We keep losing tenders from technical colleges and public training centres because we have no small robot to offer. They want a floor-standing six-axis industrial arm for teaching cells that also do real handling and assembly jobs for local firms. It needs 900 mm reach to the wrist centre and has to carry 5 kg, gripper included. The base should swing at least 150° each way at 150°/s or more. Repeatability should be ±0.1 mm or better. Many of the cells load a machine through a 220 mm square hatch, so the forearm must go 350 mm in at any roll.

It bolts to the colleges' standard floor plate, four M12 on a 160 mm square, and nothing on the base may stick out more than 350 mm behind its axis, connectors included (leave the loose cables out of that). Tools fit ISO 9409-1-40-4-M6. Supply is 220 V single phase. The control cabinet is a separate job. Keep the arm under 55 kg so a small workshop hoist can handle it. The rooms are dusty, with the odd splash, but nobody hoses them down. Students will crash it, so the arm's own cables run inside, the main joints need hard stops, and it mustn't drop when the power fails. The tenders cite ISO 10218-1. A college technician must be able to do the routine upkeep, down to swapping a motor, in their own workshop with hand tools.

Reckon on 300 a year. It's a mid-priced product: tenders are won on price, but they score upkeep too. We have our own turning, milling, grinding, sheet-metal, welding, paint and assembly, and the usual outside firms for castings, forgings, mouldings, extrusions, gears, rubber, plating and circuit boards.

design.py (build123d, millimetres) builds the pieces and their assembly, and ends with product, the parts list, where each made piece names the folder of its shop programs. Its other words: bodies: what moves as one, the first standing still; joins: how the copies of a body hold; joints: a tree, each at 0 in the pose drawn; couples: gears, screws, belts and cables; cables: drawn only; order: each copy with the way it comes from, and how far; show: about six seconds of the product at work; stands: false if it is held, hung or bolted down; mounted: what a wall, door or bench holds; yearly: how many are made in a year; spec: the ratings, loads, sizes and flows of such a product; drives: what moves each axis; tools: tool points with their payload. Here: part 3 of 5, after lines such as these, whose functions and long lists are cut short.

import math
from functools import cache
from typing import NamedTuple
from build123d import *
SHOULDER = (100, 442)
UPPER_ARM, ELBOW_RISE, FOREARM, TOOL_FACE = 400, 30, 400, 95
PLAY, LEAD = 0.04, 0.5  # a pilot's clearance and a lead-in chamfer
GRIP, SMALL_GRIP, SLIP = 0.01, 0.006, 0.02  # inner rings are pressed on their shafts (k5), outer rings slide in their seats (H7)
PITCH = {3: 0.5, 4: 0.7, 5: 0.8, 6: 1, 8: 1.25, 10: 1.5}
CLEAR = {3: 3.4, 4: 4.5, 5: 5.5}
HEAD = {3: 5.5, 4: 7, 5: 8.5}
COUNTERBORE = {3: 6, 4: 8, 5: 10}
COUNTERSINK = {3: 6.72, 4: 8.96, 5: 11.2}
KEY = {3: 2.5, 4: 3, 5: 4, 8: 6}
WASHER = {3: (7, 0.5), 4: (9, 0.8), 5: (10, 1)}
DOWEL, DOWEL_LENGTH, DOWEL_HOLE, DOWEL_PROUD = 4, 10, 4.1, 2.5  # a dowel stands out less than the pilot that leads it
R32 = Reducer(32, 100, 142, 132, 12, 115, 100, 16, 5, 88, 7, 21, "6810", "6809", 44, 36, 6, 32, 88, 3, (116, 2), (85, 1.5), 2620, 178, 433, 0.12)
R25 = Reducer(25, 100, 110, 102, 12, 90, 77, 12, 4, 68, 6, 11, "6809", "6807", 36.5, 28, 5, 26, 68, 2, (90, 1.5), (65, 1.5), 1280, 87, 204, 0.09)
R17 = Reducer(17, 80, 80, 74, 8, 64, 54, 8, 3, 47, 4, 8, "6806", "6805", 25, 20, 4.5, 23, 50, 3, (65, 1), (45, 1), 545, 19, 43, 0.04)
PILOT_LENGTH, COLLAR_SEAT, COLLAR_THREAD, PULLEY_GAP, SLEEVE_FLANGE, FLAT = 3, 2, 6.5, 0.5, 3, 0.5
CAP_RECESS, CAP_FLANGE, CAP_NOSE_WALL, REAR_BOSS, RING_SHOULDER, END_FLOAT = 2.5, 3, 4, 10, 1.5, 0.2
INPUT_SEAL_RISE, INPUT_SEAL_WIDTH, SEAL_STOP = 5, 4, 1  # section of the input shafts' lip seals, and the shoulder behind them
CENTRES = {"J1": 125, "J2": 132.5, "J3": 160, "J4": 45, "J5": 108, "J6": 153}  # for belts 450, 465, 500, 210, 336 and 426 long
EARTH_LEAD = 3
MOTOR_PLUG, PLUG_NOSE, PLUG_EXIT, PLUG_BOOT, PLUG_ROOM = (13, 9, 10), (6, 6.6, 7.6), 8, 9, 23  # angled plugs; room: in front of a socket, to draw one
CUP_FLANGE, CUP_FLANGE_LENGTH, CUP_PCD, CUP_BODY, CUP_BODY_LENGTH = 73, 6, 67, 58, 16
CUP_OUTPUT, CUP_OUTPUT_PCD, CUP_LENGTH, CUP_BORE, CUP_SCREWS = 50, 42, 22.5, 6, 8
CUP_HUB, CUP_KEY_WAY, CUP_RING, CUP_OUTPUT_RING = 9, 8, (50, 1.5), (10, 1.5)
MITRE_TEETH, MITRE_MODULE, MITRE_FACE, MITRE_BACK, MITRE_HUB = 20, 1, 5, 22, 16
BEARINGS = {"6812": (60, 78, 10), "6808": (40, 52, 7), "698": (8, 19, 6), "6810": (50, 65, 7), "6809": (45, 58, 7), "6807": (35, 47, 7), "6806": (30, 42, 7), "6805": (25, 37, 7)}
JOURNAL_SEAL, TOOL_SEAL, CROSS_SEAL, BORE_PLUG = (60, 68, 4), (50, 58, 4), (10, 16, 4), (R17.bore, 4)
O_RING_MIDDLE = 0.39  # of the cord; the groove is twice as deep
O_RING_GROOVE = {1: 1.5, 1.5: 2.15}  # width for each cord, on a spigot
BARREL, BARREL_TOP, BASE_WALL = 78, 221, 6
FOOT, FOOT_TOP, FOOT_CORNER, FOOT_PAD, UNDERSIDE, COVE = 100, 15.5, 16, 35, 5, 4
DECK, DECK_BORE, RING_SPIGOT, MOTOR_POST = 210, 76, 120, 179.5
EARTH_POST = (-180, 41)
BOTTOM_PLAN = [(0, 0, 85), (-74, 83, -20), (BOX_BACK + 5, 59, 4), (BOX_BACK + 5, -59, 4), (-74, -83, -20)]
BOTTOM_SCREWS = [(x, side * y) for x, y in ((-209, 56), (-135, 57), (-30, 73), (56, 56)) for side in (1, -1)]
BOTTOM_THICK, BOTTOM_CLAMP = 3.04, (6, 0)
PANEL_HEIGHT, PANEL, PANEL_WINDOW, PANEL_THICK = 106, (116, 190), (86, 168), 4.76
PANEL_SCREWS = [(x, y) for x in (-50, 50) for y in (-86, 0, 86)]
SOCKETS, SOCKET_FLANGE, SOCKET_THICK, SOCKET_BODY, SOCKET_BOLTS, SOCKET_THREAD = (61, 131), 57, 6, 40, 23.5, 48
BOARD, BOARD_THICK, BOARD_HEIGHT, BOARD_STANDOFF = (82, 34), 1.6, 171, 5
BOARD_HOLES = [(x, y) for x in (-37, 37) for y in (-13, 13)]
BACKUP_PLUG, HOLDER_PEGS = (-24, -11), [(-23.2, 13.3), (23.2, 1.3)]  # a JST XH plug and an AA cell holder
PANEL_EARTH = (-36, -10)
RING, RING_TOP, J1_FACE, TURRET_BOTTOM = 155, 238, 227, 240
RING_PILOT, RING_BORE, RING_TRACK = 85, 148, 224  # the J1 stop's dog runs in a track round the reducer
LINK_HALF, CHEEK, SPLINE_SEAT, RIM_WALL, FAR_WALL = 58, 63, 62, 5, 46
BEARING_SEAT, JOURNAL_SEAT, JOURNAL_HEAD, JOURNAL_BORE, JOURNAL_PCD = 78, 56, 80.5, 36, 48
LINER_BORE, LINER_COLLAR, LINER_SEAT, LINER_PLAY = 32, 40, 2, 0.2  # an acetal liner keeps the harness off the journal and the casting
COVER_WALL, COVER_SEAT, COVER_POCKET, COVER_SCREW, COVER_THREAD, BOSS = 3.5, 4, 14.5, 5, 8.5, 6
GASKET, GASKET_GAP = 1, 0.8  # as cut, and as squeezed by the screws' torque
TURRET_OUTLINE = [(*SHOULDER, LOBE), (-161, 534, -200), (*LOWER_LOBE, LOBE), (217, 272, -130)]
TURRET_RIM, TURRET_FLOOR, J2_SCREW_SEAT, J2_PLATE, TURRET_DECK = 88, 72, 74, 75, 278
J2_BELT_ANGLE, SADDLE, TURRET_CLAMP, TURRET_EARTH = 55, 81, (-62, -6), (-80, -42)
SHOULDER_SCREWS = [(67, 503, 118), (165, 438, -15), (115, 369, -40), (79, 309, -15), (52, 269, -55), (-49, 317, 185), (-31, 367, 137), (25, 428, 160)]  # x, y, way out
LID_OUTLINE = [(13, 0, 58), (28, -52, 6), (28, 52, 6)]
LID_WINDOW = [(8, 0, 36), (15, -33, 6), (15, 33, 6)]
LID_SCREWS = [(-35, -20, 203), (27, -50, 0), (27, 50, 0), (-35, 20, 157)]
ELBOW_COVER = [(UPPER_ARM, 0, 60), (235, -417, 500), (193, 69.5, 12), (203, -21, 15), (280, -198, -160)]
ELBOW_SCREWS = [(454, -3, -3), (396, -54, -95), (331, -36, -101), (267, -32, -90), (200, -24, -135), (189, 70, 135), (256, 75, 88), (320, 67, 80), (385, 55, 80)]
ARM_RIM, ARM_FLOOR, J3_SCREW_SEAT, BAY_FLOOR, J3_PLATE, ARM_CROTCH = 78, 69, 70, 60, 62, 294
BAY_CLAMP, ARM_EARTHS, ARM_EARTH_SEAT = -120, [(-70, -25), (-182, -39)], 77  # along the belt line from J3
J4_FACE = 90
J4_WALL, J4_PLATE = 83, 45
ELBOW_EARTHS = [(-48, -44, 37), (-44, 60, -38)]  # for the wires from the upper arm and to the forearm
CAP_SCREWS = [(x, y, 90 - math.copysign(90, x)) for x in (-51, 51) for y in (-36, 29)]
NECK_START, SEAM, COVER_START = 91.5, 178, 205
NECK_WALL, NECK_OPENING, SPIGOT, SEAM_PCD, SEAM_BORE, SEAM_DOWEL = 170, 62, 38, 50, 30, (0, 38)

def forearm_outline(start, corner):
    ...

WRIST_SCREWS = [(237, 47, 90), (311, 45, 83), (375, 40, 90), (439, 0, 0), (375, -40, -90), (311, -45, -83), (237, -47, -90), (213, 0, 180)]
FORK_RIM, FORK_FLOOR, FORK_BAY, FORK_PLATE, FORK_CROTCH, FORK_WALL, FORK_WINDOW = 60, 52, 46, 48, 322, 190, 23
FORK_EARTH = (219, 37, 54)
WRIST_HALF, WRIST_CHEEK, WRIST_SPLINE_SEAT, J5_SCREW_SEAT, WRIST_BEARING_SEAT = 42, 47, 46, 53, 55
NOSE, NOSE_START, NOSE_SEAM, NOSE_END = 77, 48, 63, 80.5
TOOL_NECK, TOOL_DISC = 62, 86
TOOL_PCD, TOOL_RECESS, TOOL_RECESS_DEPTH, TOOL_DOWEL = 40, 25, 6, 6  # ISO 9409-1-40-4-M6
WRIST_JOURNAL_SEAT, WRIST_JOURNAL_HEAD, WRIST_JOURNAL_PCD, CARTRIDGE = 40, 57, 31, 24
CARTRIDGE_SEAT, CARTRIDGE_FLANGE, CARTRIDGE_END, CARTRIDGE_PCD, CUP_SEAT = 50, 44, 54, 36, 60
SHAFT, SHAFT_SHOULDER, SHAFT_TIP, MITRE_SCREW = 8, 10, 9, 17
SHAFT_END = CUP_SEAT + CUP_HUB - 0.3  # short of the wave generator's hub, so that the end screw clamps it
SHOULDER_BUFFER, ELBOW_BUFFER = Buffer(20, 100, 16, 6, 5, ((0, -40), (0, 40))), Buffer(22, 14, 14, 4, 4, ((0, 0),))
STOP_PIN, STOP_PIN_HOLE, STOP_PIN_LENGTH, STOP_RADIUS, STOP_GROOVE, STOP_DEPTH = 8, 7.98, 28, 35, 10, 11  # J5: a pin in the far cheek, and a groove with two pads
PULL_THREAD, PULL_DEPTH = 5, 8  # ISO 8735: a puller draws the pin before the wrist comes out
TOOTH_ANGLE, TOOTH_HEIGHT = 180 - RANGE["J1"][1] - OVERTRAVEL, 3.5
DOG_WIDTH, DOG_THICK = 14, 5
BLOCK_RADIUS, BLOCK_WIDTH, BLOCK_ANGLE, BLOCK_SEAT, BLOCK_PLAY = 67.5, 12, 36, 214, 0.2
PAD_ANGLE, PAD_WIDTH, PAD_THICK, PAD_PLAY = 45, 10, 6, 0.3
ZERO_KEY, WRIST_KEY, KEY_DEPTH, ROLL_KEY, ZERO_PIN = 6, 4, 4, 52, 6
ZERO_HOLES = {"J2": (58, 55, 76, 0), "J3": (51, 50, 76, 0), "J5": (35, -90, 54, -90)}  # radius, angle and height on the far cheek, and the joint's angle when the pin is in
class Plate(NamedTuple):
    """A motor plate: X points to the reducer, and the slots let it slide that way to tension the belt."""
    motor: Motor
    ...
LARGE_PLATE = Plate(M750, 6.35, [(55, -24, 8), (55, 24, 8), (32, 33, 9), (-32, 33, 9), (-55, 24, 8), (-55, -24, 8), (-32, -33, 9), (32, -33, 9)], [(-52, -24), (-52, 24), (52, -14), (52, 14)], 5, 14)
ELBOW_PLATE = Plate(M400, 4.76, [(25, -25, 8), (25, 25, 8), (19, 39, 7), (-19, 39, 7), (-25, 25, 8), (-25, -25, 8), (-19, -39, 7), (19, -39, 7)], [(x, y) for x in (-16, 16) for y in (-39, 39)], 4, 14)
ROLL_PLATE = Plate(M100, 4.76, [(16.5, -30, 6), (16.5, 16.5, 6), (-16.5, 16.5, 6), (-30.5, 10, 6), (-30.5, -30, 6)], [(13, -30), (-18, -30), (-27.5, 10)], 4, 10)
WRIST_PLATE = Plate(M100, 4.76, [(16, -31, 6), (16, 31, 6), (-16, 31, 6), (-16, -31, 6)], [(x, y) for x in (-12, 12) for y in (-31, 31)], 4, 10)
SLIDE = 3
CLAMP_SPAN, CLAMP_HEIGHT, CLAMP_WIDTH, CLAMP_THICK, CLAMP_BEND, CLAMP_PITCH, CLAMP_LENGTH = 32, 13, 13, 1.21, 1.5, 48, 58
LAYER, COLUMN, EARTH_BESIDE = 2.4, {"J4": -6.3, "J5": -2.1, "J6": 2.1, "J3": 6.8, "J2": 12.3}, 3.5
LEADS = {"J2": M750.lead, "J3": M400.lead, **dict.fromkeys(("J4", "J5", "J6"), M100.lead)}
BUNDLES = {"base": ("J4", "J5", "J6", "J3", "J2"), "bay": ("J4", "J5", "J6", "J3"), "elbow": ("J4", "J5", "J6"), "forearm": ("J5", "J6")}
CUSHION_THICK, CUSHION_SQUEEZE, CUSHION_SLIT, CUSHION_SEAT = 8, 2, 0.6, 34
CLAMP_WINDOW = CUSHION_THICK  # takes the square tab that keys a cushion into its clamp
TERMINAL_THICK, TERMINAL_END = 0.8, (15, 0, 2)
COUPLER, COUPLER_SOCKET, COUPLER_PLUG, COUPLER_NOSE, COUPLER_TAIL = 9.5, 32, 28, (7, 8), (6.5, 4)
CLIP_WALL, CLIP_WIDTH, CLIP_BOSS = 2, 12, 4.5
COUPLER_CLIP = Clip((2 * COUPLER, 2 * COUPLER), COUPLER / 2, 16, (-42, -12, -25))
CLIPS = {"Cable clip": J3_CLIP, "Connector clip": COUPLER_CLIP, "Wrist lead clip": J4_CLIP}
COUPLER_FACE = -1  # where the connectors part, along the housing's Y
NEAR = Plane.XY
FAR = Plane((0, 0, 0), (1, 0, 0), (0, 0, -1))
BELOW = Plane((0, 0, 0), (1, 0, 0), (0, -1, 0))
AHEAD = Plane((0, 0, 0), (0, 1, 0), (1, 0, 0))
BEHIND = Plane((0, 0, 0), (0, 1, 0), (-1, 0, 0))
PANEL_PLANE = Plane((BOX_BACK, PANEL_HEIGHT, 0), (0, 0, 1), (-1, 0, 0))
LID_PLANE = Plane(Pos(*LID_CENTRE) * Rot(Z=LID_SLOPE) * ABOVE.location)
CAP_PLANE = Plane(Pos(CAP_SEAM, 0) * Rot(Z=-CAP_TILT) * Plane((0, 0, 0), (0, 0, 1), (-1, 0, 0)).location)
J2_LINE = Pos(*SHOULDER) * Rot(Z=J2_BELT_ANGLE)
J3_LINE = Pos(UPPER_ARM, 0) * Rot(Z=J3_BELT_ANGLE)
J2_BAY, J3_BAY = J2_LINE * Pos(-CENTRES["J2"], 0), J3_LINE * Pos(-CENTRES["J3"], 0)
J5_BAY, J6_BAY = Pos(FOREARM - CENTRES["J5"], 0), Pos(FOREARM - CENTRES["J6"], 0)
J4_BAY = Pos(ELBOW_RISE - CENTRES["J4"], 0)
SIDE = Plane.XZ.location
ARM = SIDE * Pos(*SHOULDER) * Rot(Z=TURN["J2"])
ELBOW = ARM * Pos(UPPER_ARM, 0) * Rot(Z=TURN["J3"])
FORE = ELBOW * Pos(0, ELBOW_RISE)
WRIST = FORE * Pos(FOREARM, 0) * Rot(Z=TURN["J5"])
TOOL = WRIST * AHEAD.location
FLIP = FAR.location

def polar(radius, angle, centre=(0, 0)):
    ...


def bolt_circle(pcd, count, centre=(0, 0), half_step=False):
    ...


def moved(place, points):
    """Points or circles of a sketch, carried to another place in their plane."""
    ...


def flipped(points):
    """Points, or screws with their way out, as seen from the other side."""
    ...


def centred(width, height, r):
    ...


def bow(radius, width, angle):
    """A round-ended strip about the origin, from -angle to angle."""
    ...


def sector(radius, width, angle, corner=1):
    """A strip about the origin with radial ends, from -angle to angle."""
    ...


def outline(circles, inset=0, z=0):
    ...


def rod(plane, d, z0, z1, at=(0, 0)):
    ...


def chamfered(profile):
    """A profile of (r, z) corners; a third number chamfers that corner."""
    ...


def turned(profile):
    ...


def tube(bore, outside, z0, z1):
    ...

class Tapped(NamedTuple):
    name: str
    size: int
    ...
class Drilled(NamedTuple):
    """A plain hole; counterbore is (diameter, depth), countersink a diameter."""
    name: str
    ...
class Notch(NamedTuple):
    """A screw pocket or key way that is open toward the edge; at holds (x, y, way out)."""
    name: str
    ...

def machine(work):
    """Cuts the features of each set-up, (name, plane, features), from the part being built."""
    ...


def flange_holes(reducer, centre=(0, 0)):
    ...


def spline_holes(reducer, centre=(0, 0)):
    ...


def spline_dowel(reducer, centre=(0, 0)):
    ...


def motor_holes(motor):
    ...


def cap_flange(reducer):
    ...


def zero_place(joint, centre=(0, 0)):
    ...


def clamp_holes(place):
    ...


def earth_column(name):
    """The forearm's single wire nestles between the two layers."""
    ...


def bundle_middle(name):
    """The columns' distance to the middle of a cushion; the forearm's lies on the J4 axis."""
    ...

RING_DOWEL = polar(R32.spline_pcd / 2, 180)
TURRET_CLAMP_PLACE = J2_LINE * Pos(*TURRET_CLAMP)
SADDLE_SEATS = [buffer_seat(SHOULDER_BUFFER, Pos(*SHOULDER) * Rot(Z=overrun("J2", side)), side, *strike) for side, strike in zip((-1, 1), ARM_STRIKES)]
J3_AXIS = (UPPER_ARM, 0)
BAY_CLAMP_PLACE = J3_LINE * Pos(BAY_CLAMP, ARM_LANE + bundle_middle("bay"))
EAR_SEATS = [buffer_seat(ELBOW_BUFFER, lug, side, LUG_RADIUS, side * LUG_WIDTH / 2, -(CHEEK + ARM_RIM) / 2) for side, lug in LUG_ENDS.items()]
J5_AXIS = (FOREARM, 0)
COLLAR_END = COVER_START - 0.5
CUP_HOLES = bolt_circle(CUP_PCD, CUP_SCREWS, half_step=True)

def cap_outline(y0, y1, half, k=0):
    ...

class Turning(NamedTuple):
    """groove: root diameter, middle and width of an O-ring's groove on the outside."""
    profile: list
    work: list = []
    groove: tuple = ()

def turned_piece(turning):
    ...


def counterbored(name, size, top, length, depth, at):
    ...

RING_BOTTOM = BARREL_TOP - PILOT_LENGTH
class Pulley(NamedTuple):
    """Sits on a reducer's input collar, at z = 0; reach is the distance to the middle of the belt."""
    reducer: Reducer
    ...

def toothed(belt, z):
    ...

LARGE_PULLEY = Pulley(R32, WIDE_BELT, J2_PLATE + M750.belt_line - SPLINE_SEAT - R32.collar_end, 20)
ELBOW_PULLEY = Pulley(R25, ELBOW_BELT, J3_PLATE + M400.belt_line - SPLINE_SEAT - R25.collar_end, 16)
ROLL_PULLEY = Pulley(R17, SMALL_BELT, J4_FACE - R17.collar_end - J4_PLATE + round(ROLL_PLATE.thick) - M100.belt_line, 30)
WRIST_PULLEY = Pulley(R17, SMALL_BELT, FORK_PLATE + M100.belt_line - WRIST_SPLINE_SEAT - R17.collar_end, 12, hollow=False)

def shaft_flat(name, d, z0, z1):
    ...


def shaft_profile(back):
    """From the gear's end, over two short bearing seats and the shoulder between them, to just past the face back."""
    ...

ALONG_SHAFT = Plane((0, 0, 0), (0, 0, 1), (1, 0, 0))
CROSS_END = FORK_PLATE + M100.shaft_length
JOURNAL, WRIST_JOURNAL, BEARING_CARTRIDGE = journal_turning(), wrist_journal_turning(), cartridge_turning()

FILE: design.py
INPUT_SHAFT = Turning(
    [*shaft_profile(CARTRIDGE_END), ((SHAFT - SLIP) / 2, CUP_SEAT), ((CUP_BORE - SLIP) / 2, CUP_SEAT), ((CUP_BORE - SLIP) / 2, SHAFT_END, 0.3), (0, SHAFT_END)],
    [("flats", ALONG_SHAFT, [shaft_flat("flat for the gear's set screw", SHAFT, MITRE_SCREW - 3.5, MITRE_SCREW + 3.5), shaft_flat("flat that drives the wave generator", CUP_BORE, CUP_SEAT + 1, SHAFT_END + 1)]),
     ("end", NEAR, [Tapped("end screw", 3, SHAFT_END, 8.5, [(0, 0)])])])
CROSS_SHAFT = Turning(
    [*shaft_profile(WRIST_JOURNAL_HEAD), ((SHAFT - SLIP) / 2, CROSS_END, LEAD), (0, CROSS_END)],
    [("flats", ALONG_SHAFT, [shaft_flat("flat for the gear's set screw", SHAFT, MITRE_SCREW - 3.5, MITRE_SCREW + 3.5), shaft_flat("flat for the pulley's set screw", SHAFT, WRIST_JOURNAL_HEAD + 2, CROSS_END + 1)])])
J6_NOTCH = [((NOSE - 1) / 2, 0, 0)]
NOSE_LENGTH, NOSE_CLAMP = NOSE_END - NOSE_SEAM, CUP_SEAT + CUP_FLANGE_LENGTH - NOSE_SEAM
WRIST_NOSE = Turning(
    [(CUP_BODY / 2, NOSE_CLAMP, LEAD), (CUP_FLANGE / 2 + 0.1, NOSE_CLAMP), (CUP_FLANGE / 2 + 0.1, 0.2, 0.3), (NOSE / 2, 0.2, 0.3), (NOSE / 2, NOSE_LENGTH, LEAD), (CUP_BODY / 2, NOSE_LENGTH, 0.3)],
    [("screw holes", NEAR, [counterbored("screws", 3, NOSE_LENGTH, NOSE_LENGTH - NOSE_CLAMP, 3, CUP_HOLES),
                            Notch("zeroing notch", WRIST_KEY, NOSE_LENGTH, NOSE_LENGTH - KEY_DEPTH, J6_NOTCH, 6)])])
TOOL_SEAT = CUP_SEAT + CUP_LENGTH
TOOL_LENGTH, TOOL_STEP = TOOL_FACE - TOOL_SEAT, TOOL_DISC - TOOL_SEAT
OUTPUT_HOLES = bolt_circle(CUP_OUTPUT_PCD, CUP_SCREWS, half_step=True)
TOOL_FLANGE = Turning(
    [(0, 0), (CUP_OUTPUT / 2, 0), (CUP_OUTPUT / 2, -1.2, 0.3), (TOOL_NECK / 2, -1.2, 0.3), (TOOL_NECK / 2, TOOL_STEP), (NOSE / 2, TOOL_STEP, LEAD), (NOSE / 2, TOOL_LENGTH, 0.8),
     (TOOL_RECESS / 2, TOOL_LENGTH, LEAD), (TOOL_RECESS / 2, TOOL_LENGTH - TOOL_RECESS_DEPTH), (0, TOOL_LENGTH - TOOL_RECESS_DEPTH)],
    [("tool face", NEAR, [counterbored("screws", 3, TOOL_LENGTH, TOOL_LENGTH, 6, OUTPUT_HOLES),
                          Tapped("ISO 9409-1 tool screws", 6, TOOL_LENGTH, TOOL_LENGTH + 2, bolt_circle(TOOL_PCD, 4)),
                          Drilled("ISO 9409-1 dowel", TOOL_DOWEL, TOOL_LENGTH, 8, [polar(TOOL_PCD / 2, 45)], reamed=True),
                          Notch("zeroing notch", WRIST_KEY, TOOL_LENGTH, TOOL_STEP - 0.2, J6_NOTCH, 6)])])


def rear_spigot(reducer):
    return reducer.boss + 8


def input_seal(bearing):
    """The lip seal outside an input bearing."""
    return BEARINGS[bearing][0], BEARINGS[bearing][0] + 2 * INPUT_SEAL_RISE, INPUT_SEAL_WIDTH


def front_bearing(reducer):
    return reducer.nose - INPUT_SEAL_WIDTH - RING_SHOULDER - BEARINGS[reducer.front][2]


def rear_bearing(reducer):
    return reducer.end + INPUT_SEAL_WIDTH + RING_SHOULDER + END_FLOAT


def sleeve_pcd(reducer):
    return BEARINGS[reducer.rear][1] + 7


def sleeve_holes(reducer):
    return bolt_circle(sleeve_pcd(reducer), 4, half_step=True)


def cap_bore(bearing, outer_end, seal_face, inner_end):
    """The inside of a cap from its outer end: the seal's seat, a shoulder, and the bearing's seat."""
    inward, seal, seat = math.copysign(1, inner_end - outer_end), input_seal(bearing)[1] / 2, (BEARINGS[bearing][1] + SLIP) / 2
    floor, shoulder = seal_face + inward * INPUT_SEAL_WIDTH, seal_face + inward * (INPUT_SEAL_WIDTH + RING_SHOULDER)
    return [(seal, outer_end, LEAD), (seal, floor), (seal - SEAL_STOP, floor, 0.2), (seal - SEAL_STOP, shoulder, 0.2), (seat, shoulder), (seat, inner_end, 0.3)]


def cap_groove(reducer):
    cord = reducer.cap_ring[1]
    return reducer.pilot - 4 * O_RING_MIDDLE * cord, -0.4 * reducer.recess, O_RING_GROOVE[cord]


def front_cap(reducer):
    """Slides through the link's wall into the circular spline, and centres it; the spline screws clamp its flange."""
    wall, spigot, flange, tip = CAP_WALLS[reducer], (reducer.pilot - SLIP) / 2, cap_flange(reducer) / 2, END_FLOAT - reducer.recess
    face, nose = wall + CAP_FLANGE, BEARINGS[reducer.front][1] / 2 + CAP_NOSE_WALL
    return Turning([(spigot, tip, LEAD), (spigot, wall), (flange, wall, 0.3), (flange, face, 0.3), *([(nose, face), (nose, reducer.nose, LEAD)] if reducer.nose > face else []),
                    *cap_bore(reducer.front, max(face, reducer.nose), reducer.nose, tip)],
                   [("screw holes", NEAR, [Drilled("spline screws", CLEAR[reducer.screw], face, CAP_FLANGE + 0.5, spline_holes(reducer))])], cap_groove(reducer))


def j1_front_cap():
    """Slides into the circular spline, where the J1 ring traps its rim; it floats, so that the spline always seats on the ring."""
    rim, pilot, nose, tip = (R32.pilot - SLIP) / 2, (RING_PILOT - PLAY) / 2, BEARINGS[R32.front][1] / 2 + CAP_NOSE_WALL, END_FLOAT - R32.recess
    return Turning([(rim, tip, LEAD), (rim, 0, 0.2), (pilot, 0), (pilot, PILOT_LENGTH, LEAD), (nose, PILOT_LENGTH), (nose, R32.nose, LEAD), *cap_bore(R32.front, R32.nose, R32.nose, tip)], [], cap_groove(R32))

def rear_cap(reducer):
    """Its spigot centres it in the flexspline; the flange screws clamp it between that and the link, on the reducer's O-ring."""
    spigot, flange, boss, top = (rear_spigot(reducer) - SLIP) / 2, reducer.flange / 2 - 0.2, reducer.boss / 2, CAP_RECESS - END_FLOAT - reducer.length
    holes = [Drilled("flange screws", CLEAR[reducer.screw], reducer.depth, reducer.back + 0.5, flange_holes(reducer))]
    holes += [] if reducer is R25 else [Tapped("cable sleeve", 3, -reducer.end, 5.8, sleeve_holes(reducer))]
    return Turning([(spigot, top, 0.3), (spigot, -reducer.length), (flange, -reducer.length, 0.2), (flange, -reducer.depth, 0.3), (boss, -reducer.depth), (boss, reducer.end, LEAD),
                    *cap_bore(reducer.rear, reducer.end, reducer.end, top)], [("screw holes", FAR, holes)])


CAP_WALLS = {R32: J2_SCREW_SEAT - SPLINE_SEAT, R25: J3_SCREW_SEAT - SPLINE_SEAT, R17: J5_SCREW_SEAT - WRIST_SPLINE_SEAT}


@cache
def make_front_cap(reducer):
    return turned_piece(front_cap(reducer))


def make_j1_front_cap():
    return turned_piece(j1_front_cap())


@cache
def make_rear_cap(reducer):
    return turned_piece(rear_cap(reducer))


def sleeve_turning(pulley, gap, wall):
    """Keeps the harness off the spinning input shaft and pulley; z = 0 lies on the reducer's rear cap."""
    reducer = pulley.reducer
    outside, flange, end = reducer.bore / 2 - gap, sleeve_pcd(reducer) / 2 + 4, reducer.collar_end + pulley.teeth[1] + 1 - reducer.end
    return Turning([(outside - wall, -SLEEVE_FLANGE, 2), (flange, -SLEEVE_FLANGE, 0.3), (flange, 0), (outside, 0), (outside, end, 0.3), (outside - wall, end, 0.3)],
                   [("screw holes", FAR, [Drilled("screws", CLEAR[3], SLEEVE_FLANGE, SLEEVE_FLANGE + 0.5, sleeve_holes(reducer))])])


def liner_turning():
    """Its collar is trapped between the journal and the link, at z = 0."""
    bore, body, collar, start, end = LINER_BORE / 2, (JOURNAL_BORE - LINER_PLAY) / 2, (LINER_COLLAR - 2 * LINER_PLAY) / 2, FAR_WALL - JOURNAL_SEAT, JOURNAL_HEAD - JOURNAL_SEAT
    return Turning([(bore, start, 1), (body, start, LEAD), (body, 0), (collar, 0, 0.2), (collar, LINER_SEAT - PLAY, 0.2), (body, LINER_SEAT - PLAY), (body, end, LEAD), (bore, end, 1)])


J1_SLEEVE, J4_SLEEVE, JOURNAL_LINER = sleeve_turning(LARGE_PULLEY, 0.75, 2), sleeve_turning(ROLL_PULLEY, 1, 1.5), liner_turning()


@cache
def make_journal_liner():
    return turned_piece(JOURNAL_LINER)


@cache
def make_journal():
    return turned_piece(JOURNAL)


def make_wrist_journal():
    return turned_piece(WRIST_JOURNAL)


def make_bearing_cartridge():
    return turned_piece(BEARING_CARTRIDGE)


def make_input_shaft():
    return turned_piece(INPUT_SHAFT)


def make_cross_shaft():
    return turned_piece(CROSS_SHAFT)


def make_wrist_nose():
    return turned_piece(WRIST_NOSE)


def make_tool_flange():
    return turned_piece(TOOL_FLANGE)


def make_j1_sleeve():
    return turned_piece(J1_SLEEVE)


def make_j4_sleeve():
    return turned_piece(J4_SLEEVE)


# ================================================================ J1 stop; its pieces lie about the J1 axis, with their seats on z = 0
class Stop(NamedTuple):
    """A steel bow with a tooth in its middle, whose flanks are radial. The dog has a screw at each end; the block's tooth stands on a foot that is twice as wide."""
    radius: float
    width: float
    outline: list
    thick: float
    holes: tuple = ()
    foot: float = 0

    @property
    def height(self):
        return self.thick + self.foot + TOOTH_HEIGHT

    def sides(self, name, flank, bottom, width):
        cuts = [(*polar(width / 2, angle + math.copysign(90, angle), polar(self.radius - self.width, angle)), angle) for angle in (flank, -flank)]
        return Notch(f"both sides of the {name}", width, self.height, bottom, cuts, 3 * self.width)

    @property
    def lands(self):
        tooth = self.sides("tooth", TOOTH_ANGLE / 2, self.thick + self.foot, 30)
        return [self.sides("foot", TOOTH_ANGLE, self.thick, 45), tooth] if self.foot else [tooth]


DOG_SCREWS, SLIDER_WIDTH = [flange_holes(R32)[k] for k in (0, -1)], BLOCK_WIDTH - BLOCK_PLAY
STOP_DOG = Stop(R32.flange_pcd / 2, DOG_WIDTH, bow(R32.flange_pcd / 2, DOG_WIDTH, 180 / R32.flange_screws), DOG_THICK,
                (Drilled("flange screws", CLEAR[5], DOG_THICK, DOG_THICK + 0.5, DOG_SCREWS, countersink=COUNTERSINK[5]),))
STOP_BLOCK = Stop(BLOCK_RADIUS, SLIDER_WIDTH, sector(BLOCK_RADIUS, SLIDER_WIDTH, BLOCK_ANGLE), BARREL_TOP - BLOCK_SEAT, foot=RING_TRACK - BARREL_TOP)


def make_j1_stop(stop):
    with BuildPart() as piece:
        extrude(outline(stop.outline), stop.height, dir=(0, 0, 1))
        machine([("tooth", NEAR, [*stop.lands, *stop.holes])])
    return piece.part


PAD_HEAD = polar(BLOCK_RADIUS, PAD_ANGLE)
# The screw's hole is countersunk on both sides, so that one pad serves either end of the groove.
PAD_WORK = [("upper side", NEAR, [Drilled("screw", CLEAR[3], PAD_THICK, PAD_THICK + 0.5, [PAD_HEAD], countersink=COUNTERSINK[3])]),
            ("lower side", FAR, [Drilled("screw", CLEAR[3], 0, PAD_THICK + 0.5, flipped([PAD_HEAD]), countersink=COUNTERSINK[3])])]


def stop_pad_blank():
    """Its flat end faces the block, on the X axis; its round head fills the end of the groove."""
    with BuildSketch() as blank:
        with BuildLine(mode=Mode.PRIVATE) as middle:
            CenterArc((0, 0), BLOCK_RADIUS, 0, PAD_ANGLE)
        SlotArc(middle.wire(), PAD_WIDTH)
        with Locations(PAD_HEAD):
            Circle(BLOCK_WIDTH / 2 - PAD_PLAY)
        with Locations((BLOCK_RADIUS, PAD_PLAY)):
            Rectangle(2 * PAD_WIDTH, PAD_WIDTH, align=(Align.CENTER, Align.MAX), mode=Mode.SUBTRACT)
    return blank.sketch


@cache
def make_j1_stop_pad():
    with BuildPart() as pad:
        extrude(stop_pad_blank(), PAD_THICK, dir=(0, 0, 1))
        machine(PAD_WORK)
    return pad.part


# ================================================================ sheet pieces; each lies on z = 0
def plate_blank(plate):
    with BuildSketch() as blank:
        add(outline(plate.outline))
        Circle(plate.motor.pilot / 2 + 0.2, mode=Mode.SUBTRACT)
        with Locations(*plate.slots):
            SlotCenterToCenter(2 * SLIDE, CLEAR[plate.screw], mode=Mode.SUBTRACT)
    return blank.sketch


def plate_holes(plate):
    return [Tapped("motor screws", plate.motor.screw, plate.thick, plate.thick + 2, motor_holes(plate.motor))]


def sheet_piece(blank, thick, holes=()):
    with BuildPart() as piece:
        extrude(blank, thick, dir=(0, 0, 1))
        machine([("holes", NEAR, holes)])
    return piece.part


def make_motor_plate(plate):
    return sheet_piece(plate_blank(plate), plate.thick, plate_holes(plate))


BOTTOM_HOLES = [Drilled("screws", CLEAR[3], BOTTOM_THICK, BOTTOM_THICK + 0.5, BOTTOM_SCREWS, countersink=COUNTERSINK[3]),
                Drilled("cable clamp", CLEAR[4], BOTTOM_THICK, BOTTOM_THICK + 0.5, clamp_holes(Pos(*BOTTOM_CLAMP)), countersink=COUNTERSINK[4])]
SOCKET_PLACES = [(0, height - PANEL_HEIGHT) for height in SOCKETS]
SOCKET_HOLES = [(x * SOCKET_BOLTS, y * SOCKET_BOLTS) for x in (-1, 1) for y in (-1, 1)]
BOARD_PLACE = Pos(0, BOARD_HEIGHT - PANEL_HEIGHT)
PANEL_HOLES = [Drilled("screws", CLEAR[4], PANEL_THICK, PANEL_THICK + 0.5, PANEL_SCREWS, countersink=COUNTERSINK[4]),
               Tapped("sockets and board", 3, PANEL_THICK, PANEL_THICK + 2, [p for place in SOCKET_PLACES for p in moved(Pos(*place), SOCKET_HOLES)] + moved(BOARD_PLACE, BOARD_HOLES)),
               Tapped("earth screw", 4, PANEL_THICK, PANEL_THICK + 2, [PANEL_EARTH])]


def make_bottom_plate():
    return sheet_piece(outline(BOTTOM_PLAN), BOTTOM_THICK, BOTTOM_HOLES)


def panel_blank():
    with BuildSketch() as blank:
        RectangleRounded(*PANEL, 8)
        with Locations(*SOCKET_PLACES):
            Circle(SOCKET_BODY / 2 + 0.25, mode=Mode.SUBTRACT)
    return blank.sketch


def make_connector_plate():
    return sheet_piece(panel_blank(), PANEL_THICK, PANEL_HOLES)


def gasket_blank(outside, opening, screws, size, inset=0):
    with BuildSketch() as blank:
        add(outline(outside, 0.2))
        with BuildSketch(mode=Mode.SUBTRACT):
            add(outline(opening, inset))
            for x, y, way in [screw for screw in screws if len(screw) == 3]:
                with Locations(Pos(*polar(10, way, (x, y))) * Rot(Z=way)):
                    SlotCenterToCenter(20, 2 * BOSS, mode=Mode.SUBTRACT)
        with Locations(*[screw[:2] for screw in screws]):
            Circle(CLEAR[size] / 2, mode=Mode.SUBTRACT)
    return blank.sketch


GASKETS = {
    "shoulder": (TURRET_OUTLINE, TURRET_OUTLINE, SHOULDER_SCREWS, COVER_SCREW, RIM_WALL),
    "elbow": (ELBOW_COVER, ELBOW_COVER, ELBOW_SCREWS, COVER_SCREW, RIM_WALL),
    "wrist": (forearm_outline(COLLAR_END, 1), forearm_outline(COVER_START + 1, 10), WRIST_SCREWS, COVER_SCREW, RIM_WALL),
    "cap": (cap_outline(-58.5, 85, LINK_HALF), cap_outline(-58.5, 85, LINK_HALF), CAP_SCREWS, 4, RIM_WALL + 1),
    "lid": (LID_OUTLINE, LID_WINDOW, [screw[:2] for screw in LID_SCREWS], 4),
    "panel": (centred(*PANEL, 8), centred(*PANEL_WINDOW, 8), PANEL_SCREWS, 4),
}


@cache
def make_gasket(name):
    return sheet_piece(gasket_blank(*GASKETS[name]), GASKET)


@cache
def make_cable_clamp():
    inner, outer, top = CLAMP_SPAN / 2, CLAMP_SPAN / 2 + CLAMP_THICK, CLAMP_HEIGHT + CLAMP_THICK
    with BuildPart() as clamp:
        with BuildSketch(Plane.YZ) as hat:
            Polygon((0, CLAMP_HEIGHT), (inner, CLAMP_HEIGHT), (inner, 0), (CLAMP_LENGTH / 2, 0), (CLAMP_LENGTH / 2, CLAMP_THICK), (outer, CLAMP_THICK), (outer, top), (0, top), align=None)
            for corners, radius in ((((inner, CLAMP_HEIGHT), (outer, CLAMP_THICK)), CLAMP_BEND), (((inner, 0), (outer, top)), CLAMP_BEND + CLAMP_THICK)):
                fillet([v for v in hat.vertices() if any(math.dist((v.X, v.Y), corner) < 1e-6 for corner in corners)], radius)
            mirror(about=Plane.YZ)
        extrude(amount=CLAMP_WIDTH / 2, both=True)
        with Locations(*clamp_holes(Location())):
            Hole(CLEAR[4] / 2)
        with BuildSketch(Plane.XY.offset(CLAMP_HEIGHT)):
            Rectangle(CLAMP_WINDOW, CLAMP_WINDOW)
        extrude(amount=CLAMP_THICK, mode=Mode.SUBTRACT)
    return clamp.part


def cushion_blank(name):
    """As cut: larger than its clamp or bore, so that it closes on the cables."""
    columns = [(COLUMN[axis] - bundle_middle(name), LEADS[axis]) for axis in BUNDLES[name]]
    with BuildSketch() as blank:
        if name == "forearm":
            Circle((CUSHION_SEAT + CUSHION_SQUEEZE) / 2)
        else:
            RectangleRounded(CLAMP_SPAN - 0.1, CLAMP_HEIGHT + CUSHION_SQUEEZE, CLAMP_BEND + 1)
            Rectangle(CLAMP_WINDOW, (CLAMP_HEIGHT + CUSHION_SQUEEZE) / 2 + 1, align=(Align.CENTER, Align.MIN))
        for x, d in columns:
            with Locations((x, 0)):
                SlotCenterToCenter(2 * LAYER, d + 0.4, rotation=90, mode=Mode.SUBTRACT)
        with Locations((earth_column(name) - bundle_middle(name), 0)):
            SlotCenterToCenter(EARTH_LEAD, EARTH_LEAD + 0.4, rotation=90, mode=Mode.SUBTRACT)
            Rectangle(EARTH_BESIDE, 2 * EARTH_LEAD, align=(Align.MIN, Align.CENTER), mode=Mode.SUBTRACT)
        with Locations((sum(end(x for x, _ in columns) for end in (min, max)) / 2, 0)):
            Rectangle(max(columns)[0] - min(columns)[0], 2 * LAYER + 2, mode=Mode.SUBTRACT)
        Rectangle(CUSHION_SEAT, CUSHION_SLIT, align=(Align.MIN, Align.CENTER), mode=Mode.SUBTRACT)
    return blank.sketch


@cache
def make_cushion(name):
    return sheet_piece(cushion_blank(name), CUSHION_THICK)


def make_battery_board():
    with BuildPart() as board:
        with BuildSketch():
            RectangleRounded(*BOARD, 4)
            with Locations(*BOARD_HOLES):
                Circle(1.6, mode=Mode.SUBTRACT)
            with Locations(*HOLDER_PEGS):
                Circle(1.3, mode=Mode.SUBTRACT)
        extrude(amount=BOARD_THICK)
    return board.part


def through(points, d, z0, z1):
    add([rod(NEAR, d, z0, z1, point) for point in points], mode=Mode.SUBTRACT)


def tapped(points, size, z0, z1):
    return [{"male": False, "d": size, "pitch": PITCH[size], "from": [x, y, z0], "to": [x, y, z1]} for x, y in points]


def motor_steps(motor):
    """Where the winding and the brake end."""
    return -round(0.58 * motor.length), -round(0.83 * motor.length)


def motor_body(motor, z0, z1):
    with BuildPart() as body:
        with BuildSketch(Plane.XY.offset(z0)):
            RectangleRounded(motor.frame, motor.frame, 3)
            with Locations(*[polar(motor.pcd / 2 + 7, 45 + 90 * k) for k in range(4)]):
                Circle(HEAD[motor.screw] / 2 + 8, mode=Mode.SUBTRACT)
        extrude(amount=z1 - z0)
    return body.part


@cache
def make_stator(motor):
    back, _ = motor_steps(motor)
    with BuildPart() as stator:
        with BuildSketch():
            RectangleRounded(motor.frame, motor.frame, motor.frame / 10)
        extrude(amount=-motor.flange)
        add([motor_body(motor, back, -motor.flange), rod(NEAR, motor.pilot - PLAY, 0, 2.5)])
        through([(0, 0)], motor.shaft + PLAY, back, 3)
        through([(0, 0)], 0.5 * motor.frame + 1, back + 6, -motor.flange - 4)
        through(motor_holes(motor), CLEAR[motor.screw], -motor.flange, 0)
    return stator.part


@cache
def make_rotor(motor):
    back, brake = motor_steps(motor)
    with BuildPart() as rotor:
        add(turned([(0, 6 - motor.length), (motor.shaft / 2, 6 - motor.length), (motor.shaft / 2, motor.shaft_length, LEAD), (0, motor.shaft_length)]))
        add(rod(NEAR, 0.5 * motor.frame, back + 6.05, -motor.flange - 4.05))  # magnets
        add(rod(NEAR, 0.6 * motor.frame, back - 5, back - 2))  # brake disc
        add(rod(NEAR, 0.45 * motor.frame, brake - 5, brake - 4))  # code disc
        if motor.key:
            with BuildSketch(Plane.XZ.offset(1 - motor.shaft / 2)), Locations((0, motor.shaft_length - 10.5)):
                SlotOverall(18, motor.key, rotation=90)
            extrude(amount=-1 - 0.4 * motor.key)
        else:
            with Locations((motor.shaft / 2, 0, motor.belt_line + 1)):
                Box(2 * FLAT, motor.shaft, 10, mode=Mode.SUBTRACT)
    return rotor.part


@cache
def make_brake(motor):
    back, brake = motor_steps(motor)
    with BuildPart() as unit:
        add(motor_body(motor, brake, back))
        through([(0, 0)], motor.shaft + 1, brake, back)
        through([(0, 0)], 0.6 * motor.frame + 1, back - 5.2, back - 1.8)
    return unit.part


def motor_plugs(motor):
    """Mouths of the power and the encoder socket; both face +x."""
    return [(0.42 * motor.frame, side * motor.frame / 5, 7 - motor.length) for side in (-1, 1)]


def plug_nose():
    """One corner is cut off, as a key."""
    depth, width, height = PLUG_NOSE
    with BuildPart() as nose:
        Box(depth, width, height, align=(Align.MAX, Align.CENTER, Align.CENTER))
        chamfer(nose.edges().filter_by(Axis.X).sort_by(Axis((0, 0, 0), (0, 1, 1)))[-1], 2)
    return nose.part


@cache
def make_motor_plug(lead):
    """The lead leaves toward the motor's flange (1) or its tail (-1)."""
    with BuildPart() as plug:
        Box(*MOTOR_PLUG, align=(Align.MIN, Align.CENTER, Align.CENTER))
        chamfer(plug.faces().sort_by(Axis.X)[-1].edges(), 0.8)
        add([plug_nose(), rod(NEAR, 8, 0, lead * PLUG_BOOT, (PLUG_EXIT, 0))])
    return plug.part


@cache
def make_encoder(motor):
    _, brake = motor_steps(motor)
    with BuildPart() as encoder:
        add(turned([(0, -motor.length), (0.3 * motor.frame, -motor.length, 1), (0.3 * motor.frame, brake), (0, brake)]))
        with Locations(*motor_plugs(motor)):
            Box(0.3 * motor.frame, *MOTOR_PLUG[1:], align=(Align.MAX, Align.CENTER, Align.CENTER))
            add(plug_nose(), mode=Mode.SUBTRACT)
        through([(0, 0)], motor.shaft + 1, 5 - motor.length, brake)
        through([(0, 0)], 0.45 * motor.frame + 1, brake - 6, brake - 3)
    return encoder.part


def reducer_sizes(reducer):
    """The radius of the teeth, and the middle and half diagonal of the crossed rollers."""
    return 1.27 * reducer.size, -(reducer.neck + reducer.length - 3) / 2, round(reducer.size / 10, 1)


def spline_thread(reducer):
    return {5: 10, 4: 9.5, 3: 6.5}[reducer.screw] + (4 if reducer is R32 else 0)


def o_ring_groove(ring, z, way=1):
    bore, cord = ring
    return tube(bore - 0.4 * cord, bore + 2.4 * cord, z, z + way * 2 * O_RING_MIDDLE * cord)


@cache
def make_circular_spline(reducer):
    (teeth, race, roller), r, recess, floor = reducer_sizes(reducer), reducer.spline / 2, reducer.pilot / 2, -reducer.recess
    with BuildPart() as spline:
        add(turned([(recess, 0, 0.3), (r, 0, 0.3), (r, race + roller), (r - roller, race), (r, race - roller), (r, 3.5 - reducer.length), (teeth, 3.5 - reducer.length), (teeth, floor), (recess, floor)]))
        through(spline_holes(reducer), reducer.screw, -spline_thread(reducer), 0)
        through([spline_dowel(reducer)], DOWEL, DOWEL_PROUD - DOWEL_LENGTH, 0)
    return spline.part


@cache
def make_crossed_rollers(reducer):
    (_, race, roller), r = reducer_sizes(reducer), reducer.spline / 2
    return turned([(r - roller, race), (r, race - roller), (r + roller, race), (r, race + roller)])


@cache
def make_flexspline(reducer):
    (teeth, race, roller), r, recess = reducer_sizes(reducer), reducer.spline / 2 + PLAY, rear_spigot(reducer) / 2
    outside, back, mouth = (reducer.flange - PLAY) / 2, -reducer.length, -reducer.recess - 1
    with BuildPart() as flexspline:
        add(turned([(r, -reducer.neck), (outside, -reducer.neck, 0.3), (outside, back, LEAD), (recess, back, 0.3), (recess, back + CAP_RECESS), (teeth - 0.8, back + CAP_RECESS),
                    (teeth - 0.8, mouth), (teeth - PLAY, mouth), (teeth - PLAY, back + 3), (r, back + 3), (r, race - roller), (r + roller, race), (r, race + roller)]))
        add(o_ring_groove(reducer.ring, back), mode=Mode.SUBTRACT)
        through(flange_holes(reducer), CLEAR[reducer.screw], back, 0)
    return flexspline.part


@cache
def make_wave_generator(reducer):
    """Its hollow shaft has a hardened, ground seal track at each end, a little under the bearing's bore."""
    (teeth, *_), bore, (front, _, front_width), (rear, _, rear_width) = reducer_sizes(reducer), reducer.bore / 2, BEARINGS[reducer.front], BEARINGS[reducer.rear]
    collar, track, cam, ahead, behind = (front - PLAY) / 2, (rear - PLAY) / 2, -reducer.recess - 1.5, front_bearing(reducer), rear_bearing(reducer)
    with BuildPart() as generator:
        add(turned([(bore, reducer.collar_end), (collar, reducer.collar_end, LEAD), (collar, ahead + front_width + LEAD), ((front + GRIP) / 2, ahead + front_width), ((front + GRIP) / 2, ahead),
                    (front / 2 + 1, ahead), (front / 2 + 1, cam), (teeth - 0.85, cam), (teeth - 0.85, cam - reducer.size / 3), (rear / 2 + 1, cam - reducer.size / 3), (rear / 2 + 1, behind + rear_width),
                    ((rear + GRIP) / 2, behind + rear_width), ((rear + GRIP) / 2, behind), (track, behind - LEAD), (track, reducer.end + 0.5, 1), (bore, reducer.end + 0.5, 0.3)]))
        through(bolt_circle(reducer.collar_pcd, 4), 3, reducer.collar_end - COLLAR_THREAD, reducer.collar_end)
    return generator.part


def make_cup_case():
    flange, body, bearing = (CUP_FLANGE - PLAY) / 2, (CUP_BODY - PLAY) / 2, CUP_OUTPUT / 2
    with BuildPart() as case:
        add(turned([(18, 0), (flange, 0, LEAD), (flange, CUP_FLANGE_LENGTH), (body, CUP_FLANGE_LENGTH), (body, CUP_BODY_LENGTH, 0.3), (bearing, CUP_BODY_LENGTH), (bearing, 14.5), (bearing + 2, 14.5), (bearing + 2, 11.5), (18, 11.5)]))
        through(CUP_HOLES, CLEAR[3], 0, CUP_FLANGE_LENGTH)
        add(o_ring_groove(CUP_RING, 0), mode=Mode.SUBTRACT)
    return case.part


def make_cup_output():
    r = (CUP_OUTPUT - PLAY) / 2
    with BuildPart() as output:
        add(turned([(CUP_KEY_WAY / 2, CUP_HUB + 0.5), (5, CUP_HUB + 0.5), (5, 7.05), (17.2, 7.05), (17.2, 0.5), (17.96, 0.5), (17.96, 11.55), (r + 2, 11.55), (r + 2, 14.45), (r, 14.45), (r, CUP_LENGTH, 0.3), (CUP_KEY_WAY / 2, CUP_LENGTH)]))
        add(o_ring_groove(CUP_OUTPUT_RING, CUP_LENGTH, -1), mode=Mode.SUBTRACT)
        through(OUTPUT_HOLES, 3, CUP_LENGTH - 7, CUP_LENGTH)
    return output.part


def make_cup_generator():
    with BuildPart() as generator:
        add(turned([(CUP_BORE / 2, 0), (7, 0), (7, 1), (17.15, 1), (17.15, 7), (4.5, 7), (4.5, CUP_HUB), (CUP_BORE / 2, CUP_HUB)]))
        with Locations((CUP_BORE / 2 + 0.02, 0, 5.25)):
            Box(2 * FLAT, 4, 7.5)
    return generator.part


def set_screw_of(motor):
    """Size and length of a motor pulley's set screw, and the radius at which its tip bears."""
    return (5, 10, motor.shaft / 2) if motor.key else (4, 6, motor.shaft / 2 - FLAT)


@cache
def make_motor_pulley(motor, belt):
    middle, half, bore = motor.belt_line, belt.width / 2 + 0.7, motor.shaft / 2 + 0.01
    with BuildPart() as pulley:
        extrude(toothed(belt, middle - half), 2 * half, dir=(0, 0, 1))
        add([rod(NEAR, 2 * belt.radius + 4.5, z, z + 0.8) for z in (middle - half - 0.8, middle + half)] + [rod(NEAR, motor.shaft + 3, middle - half - 1.3, middle)])
        through([(0, 0)], 2 * bore, 0, 2 * middle)
        add(rod(AHEAD, set_screw_of(motor)[0], 0, belt.radius + 1, (0, middle)), mode=Mode.SUBTRACT)
        if motor.key:
            with Locations((0, motor.shaft / 2, middle)):
                Box(motor.key + 0.02, motor.key, 30, mode=Mode.SUBTRACT)
    return pulley.part


def make_belt(belt, centres):
    # drawn without teeth, lying on the pulleys' tips
    with BuildPart() as band:
        with BuildSketch(), Locations((centres / 2, 0)):
            SlotCenterToCenter(centres, 2 * (belt.radius + belt.back))
            SlotCenterToCenter(centres, 2 * belt.radius, mode=Mode.SUBTRACT)
        extrude(amount=belt.width / 2, both=True)
    return band.part


@cache
def make_mitre_gear():
    """The pitch cone's apex is the origin."""
    pitch = MITRE_TEETH * MITRE_MODULE / 2
    toe, root = 1 - MITRE_FACE / math.hypot(pitch, pitch), 1.25 * MITRE_MODULE * math.sqrt(0.5)
    with BuildPart() as tooth:
        for share in (1, toe):
            with BuildSketch(Plane((pitch * share, 0, pitch * share), (1, 0, -1), (1, 0, 1))):
                with BuildLine():
                    flank = [(height * share * MITRE_MODULE, half * share * MITRE_MODULE) for height, half in ((-0.85, 0.9), (0, 0.73), (1, 0.31))]
                    ThreePointArc(*flank)
                    Polyline((-1.8 * share, 0), (-1.8 * share, flank[0][1]), flank[0])
                    Line(flank[2], (flank[2][0], 0))
                    mirror(about=Plane.XZ)
                make_face()
        loft(ruled=True)
    with BuildPart() as gear:
        add(turned([(SHAFT / 2 + 0.01, toe * (pitch + root) - 0.1), (toe * (pitch - root) - 0.1, toe * (pitch + root) - 0.1), (pitch - root + 0.1, pitch + root + 0.1), (MITRE_HUB / 2, pitch + 2.2),
                    (MITRE_HUB / 2, MITRE_BACK - 1), (5.5, MITRE_BACK - 1), (5.5, MITRE_BACK), (SHAFT / 2 + 0.01, MITRE_BACK)]))
        with PolarLocations(0, MITRE_TEETH):
            add(tooth.part)
        add(rod(AHEAD, 4, 0, MITRE_HUB, (0, MITRE_SCREW)), mode=Mode.SUBTRACT)
    return gear.part


@cache
def make_bearing_ring(name, inner):
    # the balls go with the inner ring as one band, and the seals with the outer ring
    bore, outside, width = BEARINGS[name]
    split_at, pitch, ball = round(bore + 0.32 * (outside - bore), 1), (bore + outside) / 2, round(0.28 * (outside - bore), 1)
    with BuildPart() as ring:
        with BuildSketch(Plane.XZ):
            if inner:
                Polygon(*chamfered([(bore / 2, 0, 0.3), (split_at / 2, 0), (split_at / 2, width), (bore / 2, width, 0.3)]), align=None)
            else:
                Polygon(*chamfered([(split_at / 2 + PLAY, 0), (outside / 2, 0, 0.3), (outside / 2, width, 0.3), (split_at / 2 + PLAY, width)]), align=None)
            with Locations((pitch / 2, width / 2)):
                Circle(ball / 2 + (0 if inner else PLAY), mode=Mode.ADD if inner else Mode.SUBTRACT)
        revolve(axis=Axis.Z)
    return ring.part


@cache
def make_lip_seal(bore, outside, width):
    lip, back = bore / 2 - 0.15, outside / 2
    return turned([(lip + 1, 0), (back, 0, 0.3), (back, width), (back - 1, width), (back - 1, 1), (lip + 1.8, 1), (lip + 0.9, width - 1), (lip, width - 1.5)])


def make_bore_plug():
    r, width = BORE_PLUG[0] / 2 + 0.05, BORE_PLUG[1]
    return turned([(0, 0), (r, 0), (r, width, 0.3), (r - 1.2, width), (r - 1.2, 1.2), (0, 1.2)])


@cache
def make_o_ring(bore, cord):
    with BuildPart() as ring:
        Torus((bore + cord) / 2, cord / 2)
    return ring.part


@cache
def make_stop_pad():
    return turned([(0, 0), (STOP_GROOVE / 2 - 0.05, 0, 0.3), (STOP_GROOVE / 2 - 0.05, STOP_DEPTH, 0.3), (0, STOP_DEPTH)])


@cache
def make_buffer(buffer):
    with BuildPart() as block:
        with BuildSketch():
            RectangleRounded(buffer.width, buffer.length, 2)
        extrude(amount=buffer.thick)
        with Locations(*[(x, y, buffer.thick) for x, y in buffer.holes]):
            CounterBoreHole(CLEAR[buffer.screw] / 2, COUNTERBORE[buffer.screw] / 2, buffer.thick - buffer.floor)
    return block.part


@cache
def make_blanking_plug():
    return turned([(0, -5), (ZERO_PIN / 2 + 0.02, -5, LEAD), (ZERO_PIN / 2 + 0.02, 0), (3.5, 0), (3.5, 1.5, 0.3), (0, 1.5)])


def make_stop_pin():
    with BuildPart() as pin:
        add(make_dowel(STOP_PIN + GRIP, STOP_PIN_LENGTH))
        add(Tapped("puller", PULL_THREAD, STOP_PIN_LENGTH, PULL_DEPTH, [(0, 0)]).solids(), mode=Mode.SUBTRACT)
    return pin.part


def make_clip(clip):
    width, height = (size + 2 * CLIP_WALL for size in clip.bore)
    with BuildPart() as band:
        with BuildSketch():
            RectangleRounded(CLIP_WIDTH, clip.screw + 4, 3, align=(Align.CENTER, Align.MIN))
            with Locations((0, clip.screw)):
                Circle(CLEAR[4] / 2, mode=Mode.SUBTRACT)
        extrude(amount=CLIP_WALL)
        with BuildSketch(Plane.YZ), Locations((0, clip.stand)):
            RectangleRounded(width, height, clip.corner + CLIP_WALL)
            RectangleRounded(*clip.bore, clip.corner, mode=Mode.SUBTRACT)
        extrude(amount=CLIP_WIDTH / 2, both=True)
    return band.part


def coupler_half(length):
    """The shell, with the grip on the cable's jacket at its tail; the halves meet at z = 0."""
    grip, taper = COUPLER_TAIL
    return turned([(0, 0), (COUPLER / 2, 0, 0.3), (COUPLER / 2, length - math.copysign(taper, length)), (grip / 2, length), (0, length)])


def coupler_nose():
    """A flat keys it."""
    d, length = COUPLER_NOSE
    with BuildPart() as nose:
        add(turned([(0, -length), (d / 2, -length, LEAD), (d / 2, 0), (0, 0)]))
        split(bisect_by=Plane.YZ.offset(FLAT - d / 2))
    return nose.part


@cache
def make_lead_socket():
    with BuildPart() as socket:
        add(coupler_half(-COUPLER_SOCKET))
        add(coupler_nose(), mode=Mode.SUBTRACT)
    return socket.part


@cache
def make_lead_plug():
    with BuildPart() as plug:
        add([coupler_half(COUPLER_PLUG), coupler_nose()])
    return plug.part


def make_socket():
    with BuildPart() as socket:
        with BuildSketch():
            RectangleRounded(SOCKET_FLANGE, SOCKET_FLANGE, 4)
        extrude(amount=SOCKET_THICK)
        add([rod(NEAR, SOCKET_THREAD, 0, 20), rod(NEAR, SOCKET_BODY, -14, 0)])
        through([(0, 0)], SOCKET_BODY, 8, 20)
        with Locations(*[(x, y, SOCKET_THICK) for x, y in SOCKET_HOLES]):
            CounterSinkHole(CLEAR[3] / 2, COUNTERSINK[3] / 2, counter_sink_angle=90)
    return socket.part


def make_plug():
    with BuildPart() as plug:
        add(turned([(0, 8), (SOCKET_BODY / 2 - 0.1, 8), (SOCKET_BODY / 2 - 0.1, 20), (SOCKET_THREAD / 2, 20), (SOCKET_THREAD / 2, 8), (28.5, 8, 0.8), (28.5, 24, 0.8),
                    (23, 24), (23, 36, 0.5), (22, 36), (16, 73), (14.5, 73), (14.5, 74.5), (16, 74.5), (16, 86, 1.5), (10, 86), (10, 72), (0, 72)]))
        with Locations((0, 0, 16)), PolarLocations(28.8, 24):  # grip flutes of the coupling nut
            Cylinder(1.4, 16, mode=Mode.SUBTRACT)
        with Locations((0, -16, 80), (0, 16, 80)):  # ears and screws of the cable clamp
            Box(10, 7, 9)
            Cylinder(2.8, 22, rotation=(0, 90, 0))
    return plug.part


@cache
def make_ring_terminal():
    with BuildPart() as terminal:
        add(tube(4.3, 8, 0, TERMINAL_THICK))
        with Locations((3, 0, 0)):
            Box(6, 3.5, TERMINAL_THICK, align=(Align.MIN, Align.CENTER, Align.MIN))
        add(rod(AHEAD, 4, 7, TERMINAL_END[0], TERMINAL_END[1:]))
    return terminal.part


@cache
def make_standoff():
    with BuildPart() as standoff:
        with BuildSketch():
            RegularPolygon(2.75, 6, major_radius=False)
        extrude(amount=BOARD_STANDOFF)
        add(rod(NEAR, 3, -4, 0))
        through([(0, 0)], 3, 0.5, BOARD_STANDOFF)
    return standoff.part


def make_lock_nut():
    with BuildPart() as nut:
        with BuildSketch():
            RegularPolygon(3.5, 6, major_radius=False)
        extrude(amount=3)
        add(rod(NEAR, 6.8, 3, 5))
        through([(0, 0)], 4, 0, 5)
    return nut.part

@cache
def make_dowel(d=DOWEL + GRIP, length=DOWEL_LENGTH):
    return turned([(0, 0), (d / 2, 0, 0.4), (d / 2, length, 0.4), (0, length)])


@cache
def make_screw(kind, size, length):
    """cap: ISO 4762; flat: ISO 10642; set: ISO 4026; washer: a cap screw with a captive washer."""
    r, head, lift = size / 2, HEAD.get(size, 0) / 2, WASHER[size][1] if kind == "washer" else 0
    top, key = {"cap": (size, KEY[size]), "washer": (size + lift, KEY[size]), "flat": (0, size / 2 + 0.5), "set": (0, size / 2)}[kind]
    if kind == "flat":
        crown = [(r, r - COUNTERSINK[size] / 2), (COUNTERSINK[size] / 2, 0)]
    elif kind == "set":
        crown = [(r, 0)]
    else:
        crown = [(r, 0), *([(WASHER[size][0] / 2, 0), (WASHER[size][0] / 2, lift)] if lift else []), (head, lift), (head, top, size / 10)]
    with BuildPart() as screw:
        add(turned([(0, -length), (r, -length, 0.12 * size), *crown, (0, top)]))
        with BuildSketch(Plane.XY.offset(top)):
            RegularPolygon(key / 2, 6, major_radius=False)
        extrude(amount=-0.45 * size, mode=Mode.SUBTRACT)
    return screw.part


# ================================================================ where everything sits
def up(frame, z, x=0, y=0):
    return frame * Pos(x, y, z)


def seated(frame, z, points):
    return [up(frame, z, x, y) for x, y, *_ in points]


def spot(frame, x=0, y=0, z=0):
    return [round(v, 3) for v in (frame * Pos(x, y, z)).position]


def way(frame, x=0, y=0, z=1):
    return [round(v, 5) for v in (frame * Pos(x, y, z)).position - frame.position]


class Drive(NamedTuple):
    """One axis. seat: the circular spline's face on the fixed link; output: the same on the moving link; bay: the motor's flange, X toward the reducer.
    plugs: the angle at which the motor's sockets face; lead: the way that the leads leave its plugs."""
    parent: str
    child: str
    plate: Plate
    pulley: Pulley
    seat: Location
    output: Location
    bay: Location
    plugs: float
    lead: int
    motor_no: int
    reducer_no: int

    @property
    def motor(self):
        return self.plate.motor

    @property
    def reducer(self):
        return self.pulley.reducer

    @property
    def servo(self):
        return self.bay * Rot(Z=self.plugs)


J1_SEAT = up(Location(), J1_FACE) * Rot(X=180)
J4_SEAT = up(FORE * BEHIND.location, -J4_FACE)
J2_CENTRE, J3_CENTRE, J5_CENTRE = SIDE * Pos(*SHOULDER), ARM * Pos(*J3_AXIS), FORE * Pos(*J5_AXIS)
DRIVES = {
    "J1": Drive("base", "turret", LARGE_PLATE, LARGE_PULLEY, J1_SEAT, J1_SEAT, Pos(-CENTRES["J1"], 0, MOTOR_POST - LARGE_PLATE.thick), 0, -1, 1, 1),
    "J2": Drive("turret", "upper arm", LARGE_PLATE, LARGE_PULLEY, up(J2_CENTRE, SPLINE_SEAT), up(ARM, SPLINE_SEAT), up(SIDE * J2_BAY, J2_PLATE), 90, -1, 2, 2),
    "J3": Drive("upper arm", "elbow", ELBOW_PLATE, ELBOW_PULLEY, up(J3_CENTRE, SPLINE_SEAT), up(ELBOW, SPLINE_SEAT), up(ARM * J3_BAY, J3_PLATE), 90, -1, 1, 1),
    "J4": Drive("elbow", "forearm", ROLL_PLATE, ROLL_PULLEY, J4_SEAT, J4_SEAT, up(ELBOW * AHEAD.location * J4_BAY, J4_PLATE - ROLL_PLATE.thick), 0, -1, 1, 1),
    "J5": Drive("forearm", "wrist", WRIST_PLATE, WRIST_PULLEY, up(J5_CENTRE, WRIST_SPLINE_SEAT), up(WRIST, WRIST_SPLINE_SEAT), up(FORE * J5_BAY, FORK_PLATE), 90, 1, 2, 2),
    "J6": Drive("wrist", "flange", WRIST_PLATE, WRIST_PULLEY, up(TOOL, CUP_SEAT), up(TOOL, CUP_SEAT), up(FORE * J6_BAY * FLIP, FORK_PLATE), 90, 1, 3, 0),
}
J1, J2, J3, J4, J5, J6 = DRIVES.values()
HOLLOW = {name: drive for name, drive in DRIVES.items() if drive is not J6}
CROSS = WRIST * FLIP * Rot(Z=180 / MITRE_TEETH)
BACK = SIDE * PANEL_PLANE.location
UNDER = SIDE * BELOW.location
LID = up(SIDE * LID_PLANE.location, GASKET_GAP)
CAP = up(ELBOW * CAP_PLANE.location, GASKET_GAP)
BOARD_FRAME = up(BACK * BOARD_PLACE * Rot(Y=180), PANEL_THICK)
SEAM_FACE = up(FORE * AHEAD.location, SEAM)
COVERS = {"shoulder": (SIDE, TURRET_RIM, SHOULDER_SCREWS), "elbow": (ARM, ARM_RIM, ELBOW_SCREWS), "wrist": (FORE, FORK_RIM, WRIST_SCREWS)}
CLAMPS = [up(Pos(*BOTTOM_CLAMP), UNDERSIDE), up(SIDE * TURRET_CLAMP_PLACE * FLIP, TURRET_RIM), up(ARM * BAY_CLAMP_PLACE * FLIP, ARM_RIM)]
CLIP_PLACES = {name: ELBOW * Pos(*clip.seat) * BEHIND.location * Rot(Z=clip.turn) for name, clip in CLIPS.items()}
COUPLERS = {(name, number): (COUPLER_CLIP.middle[0] + row * COUPLER / 2, COUPLER_FACE, COUPLER_CLIP.middle[2] + (0.5 - number) * COUPLER) for name, row in (("J5", 1), ("J6", -1)) for number in (0, 1)}
DOG_PLACE, BLOCK_PLACE = up(J1.output, -R32.neck), Pos(0, 0, BLOCK_SEAT) * Rot(Z=180)
PAD_PLACES = [BLOCK_PLACE * Rot(Z=BLOCK_ANGLE), up(BLOCK_PLACE * Rot(Z=-BLOCK_ANGLE), PAD_THICK) * Rot(X=180)]
EARTHS = {"base": up(UNDER, -MOTOR_POST, *EARTH_POST) * Rot(Z=20),
          "panel": up(BACK, -PANEL_THICK, *PANEL_EARTH) * FLIP * Rot(Z=-90),
          "turret": up(SIDE * J2_LINE, -BEARING_SEAT, *TURRET_EARTH) * Rot(Y=180),
          "upper arm": up(ARM * J3_LINE, -ARM_EARTH_SEAT, *ARM_EARTHS[0]) * Rot(Y=180),
          "upper arm onward": up(ARM * J3_LINE, -ARM_EARTH_SEAT, *ARM_EARTHS[1]) * FLIP,
          "elbow": ELBOW * Pos(*ELBOW_EARTHS[0]) * BEHIND.location * Rot(Z=90),
          "elbow onward": ELBOW * Pos(*ELBOW_EARTHS[1]) * BEHIND.location * Rot(Z=-90),
          "forearm": FORE * Pos(*FORK_EARTH) * Rot(Z=-90)}
BUFFERS = {"J2": (SHOULDER_BUFFER, [SIDE * seat.location for seat in SADDLE_SEATS]), "J3": (ELBOW_BUFFER, [ARM * seat.location for seat in EAR_SEATS])}
DOWELS = {"seam": up(SEAM_FACE, -DOWEL_LENGTH / 2, *SEAM_DOWEL), "ring": up(Location(), RING_BOTTOM + DOWEL_PROUD - DOWEL_LENGTH, *RING_DOWEL),
          **{name: up(drive.seat, DOWEL_PROUD - DOWEL_LENGTH, *spline_dowel(drive.reducer)) for name, drive in HOLLOW.items()}}
ZERO_PLUGS = {joint: up(centre * FLIP, ZERO_HOLES[joint][2], *zero_place(joint)[0]) for joint, centre in (("J2", J2_CENTRE), ("J3", J3_CENTRE), ("J5", J5_CENTRE))}
INPUT_BEARINGS = {(name, end): (size, up(drive.seat, z)) for name, drive in HOLLOW.items()
                  for end, size, z in (("front", drive.reducer.front, front_bearing(drive.reducer)), ("rear", drive.reducer.rear, rear_bearing(drive.reducer)))}
INPUT_SEALS = {(name, end): place for name, drive in HOLLOW.items() for end, place in (("front", up(drive.seat, drive.reducer.nose) * FLIP), ("rear", up(drive.output, drive.reducer.end)))}  # lips inward


def cushion_place(clamp):
    return clamp * Plane((CUSHION_THICK / 2, 0, CLAMP_HEIGHT / 2), (0, -1, 0), (-1, 0, 0)).location
